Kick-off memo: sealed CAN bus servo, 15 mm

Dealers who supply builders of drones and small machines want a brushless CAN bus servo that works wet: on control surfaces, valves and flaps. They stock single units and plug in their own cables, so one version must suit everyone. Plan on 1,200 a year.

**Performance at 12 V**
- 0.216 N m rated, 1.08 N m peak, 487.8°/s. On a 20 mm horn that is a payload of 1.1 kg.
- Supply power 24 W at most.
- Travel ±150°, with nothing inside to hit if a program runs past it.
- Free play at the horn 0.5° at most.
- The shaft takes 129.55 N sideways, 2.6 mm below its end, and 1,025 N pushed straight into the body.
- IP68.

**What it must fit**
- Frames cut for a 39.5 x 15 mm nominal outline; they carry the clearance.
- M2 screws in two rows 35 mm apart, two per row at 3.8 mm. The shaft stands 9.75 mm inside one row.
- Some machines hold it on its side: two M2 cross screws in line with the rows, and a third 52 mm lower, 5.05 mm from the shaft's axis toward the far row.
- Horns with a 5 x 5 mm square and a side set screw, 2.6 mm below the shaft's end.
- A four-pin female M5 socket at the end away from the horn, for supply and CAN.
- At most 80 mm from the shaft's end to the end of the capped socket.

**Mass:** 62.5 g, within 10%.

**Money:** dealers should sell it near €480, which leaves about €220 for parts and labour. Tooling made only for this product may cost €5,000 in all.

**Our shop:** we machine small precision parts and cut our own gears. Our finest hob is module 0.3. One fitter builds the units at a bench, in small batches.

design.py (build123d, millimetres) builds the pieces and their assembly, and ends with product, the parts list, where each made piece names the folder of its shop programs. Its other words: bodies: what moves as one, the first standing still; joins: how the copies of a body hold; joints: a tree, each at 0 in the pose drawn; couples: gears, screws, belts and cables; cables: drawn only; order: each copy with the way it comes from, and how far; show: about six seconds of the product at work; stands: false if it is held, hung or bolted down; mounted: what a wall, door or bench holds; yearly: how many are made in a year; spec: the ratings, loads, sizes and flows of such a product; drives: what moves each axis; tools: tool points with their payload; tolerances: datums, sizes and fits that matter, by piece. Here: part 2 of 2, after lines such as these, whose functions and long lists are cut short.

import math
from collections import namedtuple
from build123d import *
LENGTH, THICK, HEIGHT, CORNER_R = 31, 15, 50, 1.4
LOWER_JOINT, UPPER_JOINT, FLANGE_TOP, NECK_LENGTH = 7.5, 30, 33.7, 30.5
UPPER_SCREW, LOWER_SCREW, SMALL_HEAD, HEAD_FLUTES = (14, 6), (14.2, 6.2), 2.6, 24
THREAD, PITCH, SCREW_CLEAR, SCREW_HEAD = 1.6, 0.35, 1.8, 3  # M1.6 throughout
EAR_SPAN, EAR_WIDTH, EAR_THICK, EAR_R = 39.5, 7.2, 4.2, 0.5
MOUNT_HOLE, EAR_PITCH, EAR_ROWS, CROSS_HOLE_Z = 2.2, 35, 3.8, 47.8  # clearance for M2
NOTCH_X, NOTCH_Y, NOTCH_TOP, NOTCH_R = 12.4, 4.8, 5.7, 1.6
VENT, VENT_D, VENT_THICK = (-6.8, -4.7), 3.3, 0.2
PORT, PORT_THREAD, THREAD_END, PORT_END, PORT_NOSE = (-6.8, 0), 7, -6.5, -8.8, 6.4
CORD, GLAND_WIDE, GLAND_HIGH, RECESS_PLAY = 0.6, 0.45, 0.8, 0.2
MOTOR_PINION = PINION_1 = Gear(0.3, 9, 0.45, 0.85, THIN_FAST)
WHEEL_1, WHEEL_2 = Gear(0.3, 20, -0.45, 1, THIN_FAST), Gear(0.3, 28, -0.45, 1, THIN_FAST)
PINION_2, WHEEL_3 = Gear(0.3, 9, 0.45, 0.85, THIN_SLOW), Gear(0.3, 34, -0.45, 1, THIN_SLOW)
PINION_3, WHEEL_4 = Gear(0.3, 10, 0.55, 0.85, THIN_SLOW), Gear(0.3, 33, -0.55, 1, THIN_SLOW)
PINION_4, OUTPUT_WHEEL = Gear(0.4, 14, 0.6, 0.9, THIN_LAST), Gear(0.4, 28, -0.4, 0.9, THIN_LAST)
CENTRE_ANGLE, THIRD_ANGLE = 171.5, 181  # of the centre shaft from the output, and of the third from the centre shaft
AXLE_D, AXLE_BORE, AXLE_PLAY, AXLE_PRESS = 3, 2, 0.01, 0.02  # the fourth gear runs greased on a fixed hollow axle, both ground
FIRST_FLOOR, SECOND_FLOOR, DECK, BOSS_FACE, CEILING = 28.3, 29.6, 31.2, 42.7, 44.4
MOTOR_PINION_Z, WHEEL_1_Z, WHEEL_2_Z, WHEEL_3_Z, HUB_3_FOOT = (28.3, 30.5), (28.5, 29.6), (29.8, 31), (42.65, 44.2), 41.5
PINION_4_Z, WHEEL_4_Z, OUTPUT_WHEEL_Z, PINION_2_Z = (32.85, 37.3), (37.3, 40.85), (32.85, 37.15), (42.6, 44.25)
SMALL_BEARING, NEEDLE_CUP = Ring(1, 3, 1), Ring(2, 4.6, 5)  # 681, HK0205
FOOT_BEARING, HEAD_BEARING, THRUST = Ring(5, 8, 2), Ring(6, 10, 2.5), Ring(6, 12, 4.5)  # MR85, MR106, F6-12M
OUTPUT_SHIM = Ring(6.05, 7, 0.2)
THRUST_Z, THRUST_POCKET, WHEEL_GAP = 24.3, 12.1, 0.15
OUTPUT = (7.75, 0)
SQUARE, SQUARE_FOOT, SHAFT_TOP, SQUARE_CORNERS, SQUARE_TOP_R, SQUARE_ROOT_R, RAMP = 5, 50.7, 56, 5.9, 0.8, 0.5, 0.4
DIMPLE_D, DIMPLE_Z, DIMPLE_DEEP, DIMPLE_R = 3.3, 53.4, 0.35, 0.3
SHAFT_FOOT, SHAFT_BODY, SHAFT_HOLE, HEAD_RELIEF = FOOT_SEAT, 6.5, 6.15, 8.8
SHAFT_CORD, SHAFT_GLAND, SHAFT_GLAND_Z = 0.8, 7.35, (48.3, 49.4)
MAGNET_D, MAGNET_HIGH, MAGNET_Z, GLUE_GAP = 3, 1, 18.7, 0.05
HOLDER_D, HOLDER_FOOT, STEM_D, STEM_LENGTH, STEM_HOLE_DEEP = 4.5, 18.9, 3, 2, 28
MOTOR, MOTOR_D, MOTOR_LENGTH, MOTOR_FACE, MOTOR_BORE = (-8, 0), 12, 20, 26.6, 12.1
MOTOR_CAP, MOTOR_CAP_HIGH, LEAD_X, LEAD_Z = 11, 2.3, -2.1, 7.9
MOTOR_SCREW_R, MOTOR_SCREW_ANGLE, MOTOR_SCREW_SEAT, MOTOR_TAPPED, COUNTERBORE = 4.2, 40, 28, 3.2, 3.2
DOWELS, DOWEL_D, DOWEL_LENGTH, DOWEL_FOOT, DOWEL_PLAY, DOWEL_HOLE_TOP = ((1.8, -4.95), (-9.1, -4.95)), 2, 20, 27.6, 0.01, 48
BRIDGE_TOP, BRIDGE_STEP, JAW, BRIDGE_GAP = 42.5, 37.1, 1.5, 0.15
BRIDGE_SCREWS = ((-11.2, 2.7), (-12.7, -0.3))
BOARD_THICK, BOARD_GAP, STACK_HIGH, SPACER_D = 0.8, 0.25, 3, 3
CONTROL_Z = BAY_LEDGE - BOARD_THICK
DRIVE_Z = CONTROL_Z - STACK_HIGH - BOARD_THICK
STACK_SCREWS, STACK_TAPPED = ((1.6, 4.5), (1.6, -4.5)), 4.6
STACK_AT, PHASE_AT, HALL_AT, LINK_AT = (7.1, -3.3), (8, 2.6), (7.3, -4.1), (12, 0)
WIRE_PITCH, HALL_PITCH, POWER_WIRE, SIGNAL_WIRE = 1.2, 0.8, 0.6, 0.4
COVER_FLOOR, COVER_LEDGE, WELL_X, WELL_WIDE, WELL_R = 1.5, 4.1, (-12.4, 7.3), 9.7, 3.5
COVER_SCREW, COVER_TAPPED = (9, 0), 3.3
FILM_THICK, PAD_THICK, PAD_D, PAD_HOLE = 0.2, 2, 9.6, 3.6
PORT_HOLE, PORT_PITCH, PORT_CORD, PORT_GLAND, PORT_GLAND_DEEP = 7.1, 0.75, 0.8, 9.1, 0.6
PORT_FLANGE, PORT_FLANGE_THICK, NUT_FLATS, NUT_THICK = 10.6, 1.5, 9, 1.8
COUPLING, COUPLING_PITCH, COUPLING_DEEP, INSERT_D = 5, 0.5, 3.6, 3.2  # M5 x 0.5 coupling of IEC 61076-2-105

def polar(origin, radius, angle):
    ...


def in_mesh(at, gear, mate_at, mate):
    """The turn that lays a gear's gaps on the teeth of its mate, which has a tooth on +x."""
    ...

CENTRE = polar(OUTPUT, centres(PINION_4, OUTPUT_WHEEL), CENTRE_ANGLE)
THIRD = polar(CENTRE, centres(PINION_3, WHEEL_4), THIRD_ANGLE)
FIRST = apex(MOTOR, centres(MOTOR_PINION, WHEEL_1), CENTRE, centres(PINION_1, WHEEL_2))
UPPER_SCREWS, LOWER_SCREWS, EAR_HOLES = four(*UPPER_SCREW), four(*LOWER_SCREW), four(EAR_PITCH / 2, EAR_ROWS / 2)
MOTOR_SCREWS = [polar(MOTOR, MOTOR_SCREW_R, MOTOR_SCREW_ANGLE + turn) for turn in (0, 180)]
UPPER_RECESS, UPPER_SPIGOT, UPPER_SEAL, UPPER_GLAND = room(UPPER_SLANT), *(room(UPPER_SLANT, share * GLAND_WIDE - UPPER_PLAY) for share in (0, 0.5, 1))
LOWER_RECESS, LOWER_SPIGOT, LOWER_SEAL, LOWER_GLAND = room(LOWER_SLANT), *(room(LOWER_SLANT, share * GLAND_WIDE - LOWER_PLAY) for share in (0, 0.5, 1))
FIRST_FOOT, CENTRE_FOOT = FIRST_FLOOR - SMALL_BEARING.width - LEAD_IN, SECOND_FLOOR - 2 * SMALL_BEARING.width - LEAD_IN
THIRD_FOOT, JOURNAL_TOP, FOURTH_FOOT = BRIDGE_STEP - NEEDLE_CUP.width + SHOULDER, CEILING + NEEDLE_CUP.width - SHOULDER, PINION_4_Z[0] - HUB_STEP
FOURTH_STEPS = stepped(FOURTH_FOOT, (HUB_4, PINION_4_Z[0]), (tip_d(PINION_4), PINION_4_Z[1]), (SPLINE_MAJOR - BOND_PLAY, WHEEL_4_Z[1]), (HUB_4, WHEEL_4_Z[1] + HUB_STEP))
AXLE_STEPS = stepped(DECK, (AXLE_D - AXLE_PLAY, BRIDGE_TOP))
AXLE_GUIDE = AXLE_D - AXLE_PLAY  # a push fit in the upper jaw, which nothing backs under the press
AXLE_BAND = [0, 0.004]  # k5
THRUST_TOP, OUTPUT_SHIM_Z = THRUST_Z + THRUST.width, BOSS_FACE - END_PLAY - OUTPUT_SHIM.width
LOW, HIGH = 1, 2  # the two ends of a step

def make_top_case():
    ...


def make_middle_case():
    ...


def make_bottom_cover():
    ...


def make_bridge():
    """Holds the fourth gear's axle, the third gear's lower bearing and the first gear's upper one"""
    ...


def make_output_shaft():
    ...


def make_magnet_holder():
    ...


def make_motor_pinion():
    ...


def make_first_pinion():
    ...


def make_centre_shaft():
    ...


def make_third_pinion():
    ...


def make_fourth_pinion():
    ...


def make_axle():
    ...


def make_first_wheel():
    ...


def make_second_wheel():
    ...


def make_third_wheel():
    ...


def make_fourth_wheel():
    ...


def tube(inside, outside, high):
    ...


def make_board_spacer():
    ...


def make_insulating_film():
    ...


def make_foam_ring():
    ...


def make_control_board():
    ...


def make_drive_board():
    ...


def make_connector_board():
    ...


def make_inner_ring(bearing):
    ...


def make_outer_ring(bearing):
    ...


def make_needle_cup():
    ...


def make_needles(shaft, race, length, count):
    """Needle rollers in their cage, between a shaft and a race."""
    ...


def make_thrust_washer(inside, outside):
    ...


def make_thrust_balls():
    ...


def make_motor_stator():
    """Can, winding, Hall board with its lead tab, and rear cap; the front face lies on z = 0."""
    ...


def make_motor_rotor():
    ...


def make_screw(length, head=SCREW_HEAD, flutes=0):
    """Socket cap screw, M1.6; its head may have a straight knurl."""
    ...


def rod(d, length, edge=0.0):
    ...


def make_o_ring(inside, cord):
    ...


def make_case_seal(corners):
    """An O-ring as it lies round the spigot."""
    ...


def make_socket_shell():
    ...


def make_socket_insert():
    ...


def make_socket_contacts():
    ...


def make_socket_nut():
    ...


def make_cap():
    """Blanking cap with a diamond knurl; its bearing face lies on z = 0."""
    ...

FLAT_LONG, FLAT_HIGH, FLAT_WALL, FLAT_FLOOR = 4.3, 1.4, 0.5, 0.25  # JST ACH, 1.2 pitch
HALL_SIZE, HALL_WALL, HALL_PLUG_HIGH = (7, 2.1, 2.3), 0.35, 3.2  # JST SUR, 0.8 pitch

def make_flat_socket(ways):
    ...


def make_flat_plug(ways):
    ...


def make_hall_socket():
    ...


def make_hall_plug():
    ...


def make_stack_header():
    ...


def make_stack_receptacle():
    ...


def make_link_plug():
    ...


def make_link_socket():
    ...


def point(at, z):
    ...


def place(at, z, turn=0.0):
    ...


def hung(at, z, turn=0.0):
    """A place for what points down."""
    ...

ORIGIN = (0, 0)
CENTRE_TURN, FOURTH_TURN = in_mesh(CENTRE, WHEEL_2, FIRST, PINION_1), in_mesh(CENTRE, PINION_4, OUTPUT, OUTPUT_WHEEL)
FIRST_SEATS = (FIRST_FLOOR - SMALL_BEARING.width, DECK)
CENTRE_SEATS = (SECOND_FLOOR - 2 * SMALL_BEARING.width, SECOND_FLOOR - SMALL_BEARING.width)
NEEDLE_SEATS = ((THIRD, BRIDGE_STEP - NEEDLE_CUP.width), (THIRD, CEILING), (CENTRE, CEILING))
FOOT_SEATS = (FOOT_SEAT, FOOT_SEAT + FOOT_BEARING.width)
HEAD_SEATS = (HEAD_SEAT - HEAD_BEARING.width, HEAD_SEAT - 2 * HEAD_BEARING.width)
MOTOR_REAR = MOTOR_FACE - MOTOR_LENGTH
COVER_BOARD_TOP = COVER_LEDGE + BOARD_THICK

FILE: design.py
if __name__ == "__main__":
    case_screw, cover_screw, spacer, dowel = make_screw(8, flutes=HEAD_FLUTES), make_screw(8, SMALL_HEAD), make_board_spacer(), rod(DOWEL_D, DOWEL_LENGTH, 0.2)
    needle_cup, needles = make_needle_cup(), make_needles(NEEDLE_CUP.bore, NEEDLE_CUP.outside - 0.6, NEEDLE_CUP.width - 0.7, 7)
    assembly = Compound(children=[
        place(ORIGIN, 0) * make_middle_case(),  # Middle case-1
        place(ORIGIN, 0) * make_top_case(),  # Top case-1
        place(ORIGIN, 0) * make_bottom_cover(),  # Bottom cover-1
        place(ORIGIN, UPPER_JOINT + GLAND_HIGH / 2) * make_case_seal(UPPER_SEAL),  # Upper case seal-1
        place(ORIGIN, LOWER_JOINT + GLAND_HIGH / 2) * make_case_seal(LOWER_SEAL),  # Lower case seal-1
        *[place(at, FLANGE_TOP) * case_screw for at in UPPER_SCREWS],  # Case screw
        *[hung(at, NOTCH_TOP) * cover_screw for at in LOWER_SCREWS],  # Cover screw
        place(VENT, HEIGHT - VENT_THICK) * rod(VENT_D, VENT_THICK),  # Vent membrane-1
        place(OUTPUT, SHAFT_FOOT) * make_output_shaft(),  # Output shaft-1
        place(OUTPUT, HOLDER_FOOT) * make_magnet_holder(),  # Magnet holder-1
        place(OUTPUT, MAGNET_Z) * rod(MAGNET_D, MAGNET_HIGH, 0.15),  # Encoder magnet-1
        place(OUTPUT, OUTPUT_SHIM_Z) * tube(*OUTPUT_SHIM),  # Output shim-1
        place(OUTPUT, sum(SHAFT_GLAND_Z) / 2) * make_o_ring(HEAD_BEARING.bore - 0.1, SHAFT_CORD),  # Shaft seal-1
        *[place(OUTPUT, z) * make_outer_ring(HEAD_BEARING) for z in HEAD_SEATS],  # Head bearing outer ring
        *[place(OUTPUT, z) * make_inner_ring(HEAD_BEARING) for z in HEAD_SEATS],  # Head bearing inner ring
        *[place(OUTPUT, z) * make_outer_ring(FOOT_BEARING) for z in FOOT_SEATS],  # Foot bearing outer ring
        *[place(OUTPUT, z) * make_inner_ring(FOOT_BEARING) for z in FOOT_SEATS],  # Foot bearing inner ring
        place(OUTPUT, THRUST_Z) * make_thrust_washer(THRUST.bore + 0.2, THRUST.outside),  # Thrust housing washer-1
        place(OUTPUT, THRUST_Z + THRUST.width / 2) * make_thrust_balls(),  # Thrust balls-1
        hung(OUTPUT, THRUST_TOP) * make_thrust_washer(THRUST.bore, THRUST.outside - 0.2),  # Thrust shaft washer-1
        place(MOTOR, MOTOR_FACE) * make_motor_stator(),  # Motor stator-1
        place(MOTOR, MOTOR_FACE) * make_motor_rotor(),  # Motor rotor-1
        place(MOTOR, MOTOR_PINION_Z[0]) * make_motor_pinion(),  # Motor pinion-1
        *[place(at, MOTOR_SCREW_SEAT) * make_screw(4) for at in MOTOR_SCREWS],  # Motor screw
        place(ORIGIN, DECK) * make_bridge(),  # Bridge-1
        *[place(at, DOWEL_FOOT) * dowel for at in DOWELS],  # Dowel
        *[place(at, BRIDGE_STEP) * make_screw(10) for at in BRIDGE_SCREWS],  # Bridge screw
        place(FIRST, FIRST_FOOT) * make_first_pinion(),  # First pinion-1
        place(FIRST, WHEEL_1_Z[0], in_mesh(FIRST, WHEEL_1, MOTOR, MOTOR_PINION)) * make_first_wheel(),  # First wheel-1
        *[place(FIRST, z) * make_outer_ring(SMALL_BEARING) for z in FIRST_SEATS],  # First bearing outer ring
        *[place(FIRST, z) * make_inner_ring(SMALL_BEARING) for z in FIRST_SEATS],  # First bearing inner ring
        place(CENTRE, CENTRE_FOOT, CENTRE_TURN) * make_centre_shaft(),  # Centre shaft-1
        place(CENTRE, WHEEL_2_Z[0], CENTRE_TURN) * make_second_wheel(),  # Second wheel-1
        *[place(CENTRE, z) * make_outer_ring(SMALL_BEARING) for z in CENTRE_SEATS],  # Centre bearing outer ring
        *[place(CENTRE, z) * make_inner_ring(SMALL_BEARING) for z in CENTRE_SEATS],  # Centre bearing inner ring
        *[place(at, z) * needle_cup for at, z in NEEDLE_SEATS],  # Needle bearing cup
        *[place(at, z + 0.35) * needles for at, z in NEEDLE_SEATS],  # Needle bearing rollers
        place(THIRD, THIRD_FOOT, in_mesh(THIRD, PINION_3, CENTRE, WHEEL_4) - FOURTH_TURN * WHEEL_4.teeth / PINION_3.teeth) * make_third_pinion(),  # Third pinion-1
        place(THIRD, HUB_3_FOOT, in_mesh(THIRD, WHEEL_3, CENTRE, PINION_2) - CENTRE_TURN * PINION_2.teeth / WHEEL_3.teeth) * make_third_wheel(),  # Third wheel-1
        place(CENTRE, DECK) * make_axle(),  # Axle-1
        place(CENTRE, FOURTH_FOOT, FOURTH_TURN) * make_fourth_pinion(),  # Fourth pinion-1
        place(CENTRE, WHEEL_4_Z[0], FOURTH_TURN) * make_fourth_wheel(),  # Fourth wheel-1
        place(ORIGIN, CONTROL_Z) * make_control_board(),  # Control board-1
        place(ORIGIN, DRIVE_Z) * make_drive_board(),  # Drive board-1
        *[place(at, DRIVE_Z + BOARD_THICK) * spacer for at in STACK_SCREWS],  # Board spacer
        *[hung(at, DRIVE_Z) * case_screw for at in STACK_SCREWS],  # Stack screw
        place(STACK_AT, DRIVE_Z + BOARD_THICK) * make_stack_header(),  # Stack header-1
        hung(STACK_AT, CONTROL_Z) * make_stack_receptacle(),  # Stack receptacle-1
        hung(PHASE_AT, DRIVE_Z, 180) * make_flat_socket(3),  # Phase socket-1
        hung(PHASE_AT, DRIVE_Z, 180) * make_flat_plug(3),  # Phase plug-1
        hung(HALL_AT, DRIVE_Z) * make_hall_socket(),  # Hall socket-1
        hung(HALL_AT, DRIVE_Z) * make_hall_plug(),  # Hall plug-1
        place(ORIGIN, COVER_LEDGE) * make_connector_board(),  # Connector board-1
        place(COVER_SCREW, COVER_BOARD_TOP) * make_screw(3),  # Board screw-1
        hung(LINK_AT, DRIVE_Z) * make_link_socket(),  # Link socket-1
        place(LINK_AT, COVER_BOARD_TOP) * make_link_plug(),  # Link plug-1
        place(MOTOR, MOTOR_REAR - FILM_THICK) * make_insulating_film(),  # Insulating film-1
        place(PORT, COVER_BOARD_TOP) * make_foam_ring(),  # Foam ring-1
        place(PORT, 0) * make_socket_shell(),  # Socket shell-1
        place(PORT, 0) * make_socket_insert(),  # Socket insert-1
        place(PORT, 0) * make_socket_contacts(),  # Socket contacts-1
        place(PORT, COVER_FLOOR - PORT_GLAND_DEEP / 2) * make_o_ring(PORT_THREAD, PORT_CORD),  # Socket seal-1
        place(PORT, -NUT_THICK) * make_socket_nut(),  # Socket nut-1
        place(PORT, PORT_END) * make_cap(),  # Cap-1
    ])

CASE_METAL, GEAR_STEEL, BEARING_STEEL, SHAFT_STEEL = "aluminium 6061-T6", "case-hardening steel 16MnCr5", "bearing steel 100Cr6", "stainless steel 420"
CASE_FINISH = "#2e2e31 hard anodised aluminium"
UPWARD, DOWNWARD = [0, 0, 1], [0, 0, -1]


def made(folder, material, finish):
    return {"folder": folder, "material": material, "finish": finish}


def bought(name, material, finish, grams, **more):
    return {"bought": name, "material": material, "finish": finish, "grams": grams, **more}


def ball_bearing(name, code, grams):
    return {f"{name} {ring} ring": bought(f"ball bearing {code}", BEARING_STEEL, "ground steel", share * grams) for ring, share in (("outer", 0.75), ("inner", 0.25))}


def thread(male, d, pitch, at, start, end):
    return {"male": male, "d": d, "pitch": pitch, "from": [*at, start], "to": [*at, end]}


def copies(name, *numbers):
    return [f"{name}-{number}" for number in numbers]


def rings(name, number):
    return [f"{name} outer ring-{number}", f"{name} inner ring-{number}"]


def needle_bearing(number):
    return [f"Needle bearing cup-{number}", f"Needle bearing rollers-{number}"]


def put(names, way=None, travel=0):
    return {"put": names, "from": way, "travel": travel} if way else {"put": names}


def hinge(body, at, z):
    return {"name": body, "type": "hinge", "on": "case", "moves": body, "at": point(at, z), "axis": UPWARD}


def mesh(follows, drive, small, large, between):
    return {"follows": follows, "drive": drive, "ratio": -large.teeth / small.teeth, "between": between}


def wire(d, colour, *stations):
    return {"d": d, "finish": f"{colour} plastic", "through": [["case", point(spot[:2], spot[2]), way] for spot, way in stations]}


FLAT_WIRE_Z, FLAT_EXIT = (FLAT_HIGH + FLAT_FLOOR) / 2, FLAT_LONG / 2 - FLAT_WALL
FORWARD, OUTWARD = [1, 0, 0], [*polar(ORIGIN, 1, CENTRE_ANGLE + 180), 0]
PHASE_BEND = (DRIVE_Z - FLAT_WIRE_Z - LEAD_Z) / 2


def phase_wire(k, colour):
    y, x, z = PHASE_AT[1] + k * WIRE_PITCH, PHASE_AT[0] - FLAT_EXIT, DRIVE_Z - FLAT_WIRE_Z
    return wire(POWER_WIRE, colour, ((LEAD_X, 1.8 + 0.9 * k, LEAD_Z), FORWARD), ((x - 2 * PHASE_BEND, y, LEAD_Z), FORWARD), ((x - PHASE_BEND, y, LEAD_Z + PHASE_BEND), UPWARD), ((x, y, z), FORWARD))


def hall_wire(k, colour):
    x, y, z = HALL_AT[0] + (2.5 - k) * HALL_PITCH, HALL_AT[1], DRIVE_Z - HALL_PLUG_HIGH
    return wire(SIGNAL_WIRE, colour, ((LEAD_X, -0.75 - 0.45 * k, LEAD_Z), FORWARD), ((x - z + LEAD_Z, y + 0.6 - 0.25 * k, LEAD_Z), FORWARD), ((x, y, z), UPWARD))


PHASE_WIRES = [phase_wire(k, colour) for k, colour in enumerate(("brown", "orange", "yellow"), -1)]
HALL_WIRES = [hall_wire(k, colour) for k, colour in enumerate(("grey", "white", "blue", "green", "red", "black"))]

MOTOR_NAME = "slotless brushless motor 12 x 20, 12 V, 18500 rpm, 2 A peak, flatted shaft, with Hall sensors and thermistor"
SOCKET_NAME = "circular connector M5, 4 pins, female, panel, front fastened, solder pins, IP68"
THRUST_NAME, NEEDLE_NAME = "thrust ball bearing F6-12M, 6 x 12 x 4.5", "drawn cup needle bearing HK0205, 2 x 4.6 x 5"

product = {
    "name": "Brushless CAN bus servo, 15 mm, sealed",
    "yearly": 1200,
    "pieces": {
        "Top case": made("top_case", CASE_METAL, CASE_FINISH),
        "Middle case": made("middle_case", CASE_METAL, CASE_FINISH),
        "Bottom cover": made("bottom_cover", CASE_METAL, CASE_FINISH),
        "Bridge": made("bridge", CASE_METAL, "aluminium"),
        "Output shaft": made("output_shaft", SHAFT_STEEL, "blackened steel"),
        "Magnet holder": made("magnet_holder", "brass C360", "brass"),
        "Motor pinion": made("motor_pinion", GEAR_STEEL, "steel"),
        "First pinion": made("first_pinion", GEAR_STEEL, "steel"),
        "First wheel": made("first_wheel", GEAR_STEEL, "steel"),
        "Centre shaft": made("centre_shaft", BEARING_STEEL, "steel"),
        "Second wheel": made("second_wheel", GEAR_STEEL, "steel"),
        "Third pinion": made("third_pinion", BEARING_STEEL, "steel"),
        "Third wheel": made("third_wheel", GEAR_STEEL, "steel"),
        "Axle": made("axle", BEARING_STEEL, "ground steel"),
        "Fourth pinion": made("fourth_pinion", GEAR_STEEL, "steel"),
        "Fourth wheel": made("fourth_wheel", GEAR_STEEL, "steel"),
        "Board spacer": made("board_spacer", "brass C360", "brass"),
        "Insulating film": made("insulating_film", "PET", "white plastic"),
        "Foam ring": made("foam_ring", "foam", "dark grey foam"),
        "Control board": made("control_board", "FR4", "green"),
        "Drive board": made("drive_board", "FR4", "green"),
        "Connector board": made("connector_board", "FR4", "green"),
        "Motor stator": bought(MOTOR_NAME, "steel and copper", "nickel", 10, threads=[thread(False, THREAD, PITCH, (x - MOTOR[0], y), 0, -MOTOR_TAPPED) for x, y in MOTOR_SCREWS]),
        "Motor rotor": bought(MOTOR_NAME, "steel and neodymium", "steel", 2),
        **ball_bearing("Head bearing", "MR106, 6 x 10 x 2.5", 0.56),
        **ball_bearing("Foot bearing", "MR85, 5 x 8 x 2", 0.25),
        **ball_bearing("Centre bearing", "681, 1 x 3 x 1", 0.03),
        **ball_bearing("First bearing", "681, 1 x 3 x 1", 0.03),
        "Thrust housing washer": bought(THRUST_NAME, BEARING_STEEL, "ground steel", 0.85),
        "Thrust balls": bought(THRUST_NAME, BEARING_STEEL, "brass", 0.5),
        "Thrust shaft washer": bought(THRUST_NAME, BEARING_STEEL, "ground steel", 0.85),
        "Needle bearing cup": bought(NEEDLE_NAME, "case-hardened sheet steel", "bright steel", 0.16),
        "Needle bearing rollers": bought(NEEDLE_NAME, BEARING_STEEL, "bright steel", 0.14),
        # the shim is picked from a set, in steps of 0.05; the middle size is drawn
        "Output shim": bought("shim ring 6 x 7 x 0.2", "spring steel", "steel", 0.02),
        "Dowel": {"bought": "ISO2338 2x20"},
        "Encoder magnet": {"bought": "MAGNET 3x1"},  # magnetised across its diameter
        "Case screw": {"bought": "ISO4762 M1.6x8", "finish": "stainless steel"},
        "Stack screw": {"bought": "ISO4762 M1.6x8", "finish": "stainless steel"},
        "Motor screw": {"bought": "ISO4762 M1.6x4", "finish": "stainless steel"},
        "Bridge screw": {"bought": "ISO4762 M1.6x10", "finish": "stainless steel"},
        "Board screw": {"bought": "ISO4762 M1.6x3", "finish": "stainless steel"},
        "Cover screw": bought("small-head socket cap screw M1.6 x 8, head 2.6", "stainless steel 304", "stainless steel", 0.18, threads=[thread(True, THREAD, PITCH, ORIGIN, 0, -8)]),
        "Upper case seal": bought("O-ring 22.5 x 0.6, NBR 70", "rubber NBR", "black rubber", 0.03),
        "Lower case seal": bought("O-ring 22.5 x 0.6, NBR 70", "rubber NBR", "black rubber", 0.03),
        "Shaft seal": bought("O-ring 6 x 0.8, FKM 75", "rubber FKM", "black rubber", 0.02),
        "Socket seal": {"bought": "ORING 7x0.8", "material": "rubber FKM"},
        "Vent membrane": bought("self-adhesive vent membrane 3.3", "expanded PTFE", "white plastic", 0.01),
        "Socket shell": bought(SOCKET_NAME, "brass, nickel plated", "nickel", 2.4, threads=[thread(True, PORT_THREAD, PORT_PITCH, ORIGIN, COVER_FLOOR, THREAD_END), thread(False, COUPLING, COUPLING_PITCH, ORIGIN, PORT_END, PORT_END + COUPLING_DEEP)]),
        "Socket insert": bought(SOCKET_NAME, "PA6-GF30", "black plastic", 0.3),
        "Socket contacts": bought(SOCKET_NAME, "phosphor bronze", "gold", 0.06),
        "Socket nut": bought("panel nut M7 x 0.75, 9 across flats", "brass, nickel plated", "nickel", 0.48, threads=[thread(False, PORT_THREAD, PORT_PITCH, ORIGIN, 0, NUT_THICK)]),
        "Cap": bought("knurled blanking cap for M5 sockets", "PA6-GF30", "black plastic", 0.3, threads=[thread(True, COUPLING, COUPLING_PITCH, ORIGIN, 0, COUPLING_DEEP - 0.6)]),
        "Stack header": bought("board-to-board header DF12E(3.0)-20DP-0.5V", "PA6-GF30", "beige plastic", 0.06),
        "Stack receptacle": bought("board-to-board receptacle DF12C(3.0)-20DS-0.5V", "PA6-GF30", "beige plastic", 0.07),
        "Phase socket": bought("wire-to-board socket BM03B-ACHSS, 3 ways, 2 A", "PA6-GF30", "beige plastic", 0.04),
        "Phase plug": bought("keyed plug ACHR-03V-S, 3 ways, 2 A", "PBT-GF30", "white plastic", 0.03),
        "Hall socket": bought("wire-to-board socket BM06B-SURS, 6 ways", "PA6-GF30", "beige plastic", 0.04),
        "Hall plug": bought("keyed plug 06SUR-32S, 6 ways", "PBT-GF30", "white plastic", 0.03),
        "Link socket": bought("socket strip, 1 x 4, 1.27 pitch, 4.6 high, 3 A", "PA6-GF30", "black plastic", 0.12),
        "Link plug": bought("pin strip, 1 x 4, 1.27 pitch, posts 3 long, 3 A", "PA6-GF30", "black plastic", 0.08),
    },
    "bodies": {
        "case": ["Middle case-1"],
        "output": ["Output shaft-1", "Magnet holder-1", "Encoder magnet-1", "Output shim-1", "Thrust shaft washer-1", "Thrust balls-1", *copies("Head bearing inner ring", 1, 2), *copies("Foot bearing inner ring", 1, 2)],
        "fourth gear": ["Fourth pinion-1", "Fourth wheel-1"],
        "third gear": ["Third pinion-1", "Third wheel-1", *copies("Needle bearing rollers", 1, 2)],
        "second gear": ["Centre shaft-1", "Second wheel-1", "Needle bearing rollers-3", *copies("Centre bearing inner ring", 1, 2)],
        "first gear": ["First pinion-1", "First wheel-1", *copies("First bearing inner ring", 1, 2)],
        "rotor": ["Motor rotor-1", "Motor pinion-1"],
    },
    "joins": [
        *[[f"{stage} wheel-1", f"{stage} pinion-1", "press"] for stage in ("First", "Third")],
        ["Fourth wheel-1", "Fourth pinion-1", "glue"],  # the spline drives; retaining compound fills its play
        ["Motor pinion-1", "Motor rotor-1", "glue"],  # the flat drives; retaining compound holds the pinion on
        ["Second wheel-1", "Centre shaft-1", "glue"],  # likewise
        ["Magnet holder-1", "Output shaft-1", "glue"],
        ["Encoder magnet-1", "Magnet holder-1", "glue"],
        ["Vent membrane-1", "Top case-1", "glue"],  # self-adhesive
        ["Insulating film-1", "Motor stator-1", "glue"],  # self-adhesive
        *[[name, "Middle case-1", "press"] for name in (*copies("Dowel", 1, 2), *copies("Foot bearing outer ring", 1, 2), *copies("Centre bearing outer ring", 1, 2), "First bearing outer ring-1")],
        *[[name, "Top case-1", "press"] for name in (*copies("Head bearing outer ring", 1, 2), *copies("Needle bearing cup", 2, 3))],
        *[[name, "Bridge-1", "press"] for name in ("First bearing outer ring-2", "Needle bearing cup-1", "Axle-1")],
        ["Thrust shaft washer-1", "Output shaft-1", "press"],
        *[[ring, shaft, "press"] for name, shaft in (("Head", "Output shaft-1"), ("Foot", "Output shaft-1"), ("First", "First pinion-1"), ("Centre", "Centre shaft-1"))
          for ring in copies(f"{name} bearing inner ring", 1, 2)],
        *[[name, "Drive board-1", "solder"] for name in ("Stack header-1", "Phase socket-1", "Hall socket-1", "Link socket-1")],
        *[[name, "Connector board-1", "solder"] for name in ("Link plug-1", "Socket contacts-1")],
        ["Stack receptacle-1", "Control board-1", "solder"],
        *[[f"{lead} plug-1", f"{lead} socket-1", "press"] for lead in ("Phase", "Hall")],
    ],
    "joints": [
        # nothing stops the output: this is the controller's widest travel, and its multi-turn mode goes on past it
        {**hinge("output", OUTPUT, HEAD_SEATS[0]), "range": [-150, 150]},
        hinge("fourth gear", CENTRE, WHEEL_4_Z[0]),
        hinge("third gear", THIRD, WHEEL_3_Z[0]),
        hinge("second gear", CENTRE, WHEEL_2_Z[0]),
        hinge("first gear", FIRST, WHEEL_1_Z[0]),
        hinge("rotor", MOTOR, MOTOR_FACE),
    ],
    "couples": [
        mesh("fourth gear", "output", PINION_4, OUTPUT_WHEEL, ["Fourth pinion-1", "Output shaft-1"]),
        mesh("third gear", "fourth gear", PINION_3, WHEEL_4, ["Third pinion-1", "Fourth wheel-1"]),
        mesh("second gear", "third gear", PINION_2, WHEEL_3, ["Centre shaft-1", "Third wheel-1"]),
        mesh("first gear", "second gear", PINION_1, WHEEL_2, ["First pinion-1", "Second wheel-1"]),
        mesh("rotor", "first gear", MOTOR_PINION, WHEEL_1, ["Motor pinion-1", "First wheel-1"]),
    ],
    # 6.1 mN m/A x 2 A x 172 x 0.6 gives 1.26 N m, which the current loop limits to the peak; the rated speed takes 14000 of the 17000 rpm that the motor has with the train running
    "drives": [{"joint": "output", "by": ["Motor stator-1", "Motor rotor-1"], "rated": 0.216, "peak": 1.08, "speed": 487.8, "brake": False}],
    # the payload acts on a 20 mm horn, which is not supplied; the tool point stands on the shaft
    "tools": [{"on": "Output shaft-1", "at": point(OUTPUT, DIMPLE_Z), "payload_kg": 1.1}],
    # Rails: VIN, 9 to 15 V, 2 A peak, from socket pins 3 and 4 through the connector board's 2 A fuse and the link to the drive board;
    #   the processor cuts the supply current back to 1 A before the socket's contacts overheat;
    #   3.3 V, 50 mA, from the drive board's step-down module to the Hall sensors, and through the stack connector to the control board.
    # Motor: three-phase bridge U1 on the drive board, by the phase lead; sine-commutated, with the currents of phases A and B read by the processor.
    # Hall sensors and thermistor: processor inputs, by the Hall lead.
    # Encoder and humidity sensor: on the control board. CAN: socket pins 1 and 2, link, stack connector, transceiver.
    # The bus is terminated outside the servo. The Hall and fault inputs use the processor's own pull-ups.
    # The servo has no brake and no stop line: an emergency stop cuts VIN upstream.
    "cables": [*PHASE_WIRES, *HALL_WIRES],
    "order": [
        put(["Middle case-1"]),
        put([*copies("Dowel", 1, 2), *rings("First bearing", 1), *rings("Centre bearing", 1), *rings("Foot bearing", 1)], UPWARD, 14),
        put([*rings("Centre bearing", 2), *rings("Foot bearing", 2)], UPWARD, 14),
        put(["Thrust housing washer-1", "Thrust balls-1"], UPWARD, 25),
        {"group": "motor", "steps": [put(["Motor stator-1", "Motor rotor-1"]), put(["Motor pinion-1"], UPWARD, 6), put(["Insulating film-1"], DOWNWARD, 4)]},
        put(["@motor"], DOWNWARD, 30),
        put(copies("Motor screw", 1, 2), UPWARD, 12),
        {"group": "first gear", "steps": [put(["First pinion-1"]), put(["First wheel-1"], DOWNWARD, 5)]},
        put(["@first gear"], UPWARD, 22),
        {"group": "fourth gear", "steps": [put(["Fourth pinion-1"]), put(["Fourth wheel-1"], UPWARD, 6)]},
        # the thrust bearing comes apart: its shaft washer is pressed up to the flange of the bare shaft, so no force passes through the balls
        {"group": "output", "steps": [
            put(["Output shaft-1"]),
            put(["Thrust shaft washer-1"], DOWNWARD, 10),
            put(["Magnet holder-1"], DOWNWARD, 5),
            put(["Encoder magnet-1"], DOWNWARD, 3)]},
        # the centre stack is built in the bridge, in the open: each part is piloted by the one before it
        {"group": "bridge", "steps": [
            put(["Bridge-1"]),
            put(rings("First bearing", 2), DOWNWARD, 5),
            put(needle_bearing(1), UPWARD, 12),
            put(["@fourth gear"], FORWARD, 12),
            put(["Axle-1"], UPWARD, 13),
            put(["Centre shaft-1"], UPWARD, 17),
            put(["Second wheel-1"], DOWNWARD, 6),
            put(["@output"], OUTWARD, 8)]},
        put(["@bridge"], UPWARD, 30),
        put(copies("Bridge screw", 1, 2), UPWARD, 22),
        {"group": "third gear", "steps": [put(["Third pinion-1"]), put(["Third wheel-1"], UPWARD, 9)]},
        put(["@third gear"], UPWARD, 25),
        put(["Output shim-1", "Upper case seal-1"], UPWARD, 28),
        {"group": "top case", "steps": [
            put(["Top case-1"]),
            put(["Shaft seal-1"], DOWNWARD, 22),
            put([*rings("Head bearing", 1), *needle_bearing(2), *needle_bearing(3)], DOWNWARD, 22),
            put(rings("Head bearing", 2), DOWNWARD, 22)]},
        put(["@top case"], UPWARD, 30),
        put(copies("Case screw", 1, 2, 3, 4), UPWARD, 26),
        {"group": "control board", "steps": [put(["Control board-1"]), put(["Stack receptacle-1"], DOWNWARD, 4)]},
        {"group": "board stack", "steps": [
            put(["Drive board-1"]),
            put(["Stack header-1", *copies("Board spacer", 1, 2)], UPWARD, 4),
            put(["Phase socket-1", "Hall socket-1", "Link socket-1"], DOWNWARD, 6),
            put(["@control board"], UPWARD, 5)]},
        put(["@board stack"], DOWNWARD, 18),
        put([*copies("Stack screw", 1, 2), "Phase plug-1", "Hall plug-1"], DOWNWARD, 20),
        {"group": "connector board", "steps": [put(["Connector board-1"]), put(["Link plug-1"], UPWARD, 4)]},
        {"group": "cover", "steps": [
            put(["Bottom cover-1"]),
            put(["Socket seal-1", "Lower case seal-1"], UPWARD, 12),
            put(["Socket shell-1", "Socket insert-1", "Socket contacts-1"], UPWARD, 20),
            put(["Socket nut-1"], DOWNWARD, 12),
            put(["@connector board"], UPWARD, 10),
            put(["Board screw-1", "Foam ring-1"], UPWARD, 10)]},
        # closing the cover mates the link
        put(["@cover"], DOWNWARD, 8),
        put([*copies("Cover screw", 1, 2, 3, 4), "Cap-1"], DOWNWARD, 16),
        put(["Vent membrane-1"], UPWARD, 8),
    ],
    "show": [
        {"move": {"output": 60}, "seconds": 0.8},
        {"move": {"output": -60}, "seconds": 1.2},
        {"move": {"output": 150}, "seconds": 1.4},
        {"move": {"output": -150}, "seconds": 1.8},
        {"move": {"output": 0}, "seconds": 1},
    ],
    # the fourth gear's play on its axle, and the axle's in the upper jaw, count toward the backlash
    "tolerances": {
        "Axle": {"features": [{"at": [AXLE_GUIDE / 2, 0, AXLE_STEPS[0][HIGH] / 2], "size": AXLE_BAND}]},
        "Fourth pinion": {"features": [{"at": [AXLE_D / 2, 0, FOURTH_STEPS[-1][HIGH] / 2], "size": "JS5"}]},
        "Bridge": {"datums": [[*polar(CENTRE, AXLE_D, 0), 0], *[[*polar(at, DOWEL_D / 2, 90), JAW / 2] for at in DOWELS]],
                   "features": [{"at": [*polar(CENTRE, AXLE_GUIDE / 2, 0), BRIDGE_TOP - DECK - JAW / 2], "size": "H6"}]},
    },
    "stands": False,
    "mounted": ["Top case-1"],  # by its ears; laid on its side, the cover's lug takes a third screw
    "spec": {
        "size": [EAR_SPAN, THICK, None],
        "grams": 62.5,
        "volts": 12,
        "watts": 24,
        "ip": 68,
        "mates": [["Socket shell-1", "M5x0.5"], ["Top case-1", f"holes {EAR_PITCH}"]],
        "loads": [
            {"joint": "output", "newton_metres": 1.08},
            {"on": "Output shaft-1", "newtons": 129.55, "way": [0, 1, 0], "at": point(OUTPUT, DIMPLE_Z)},
            {"on": "Output shaft-1", "newtons": 1025, "way": DOWNWARD, "at": point(OUTPUT, SHAFT_TOP)},
        ],
    },
}
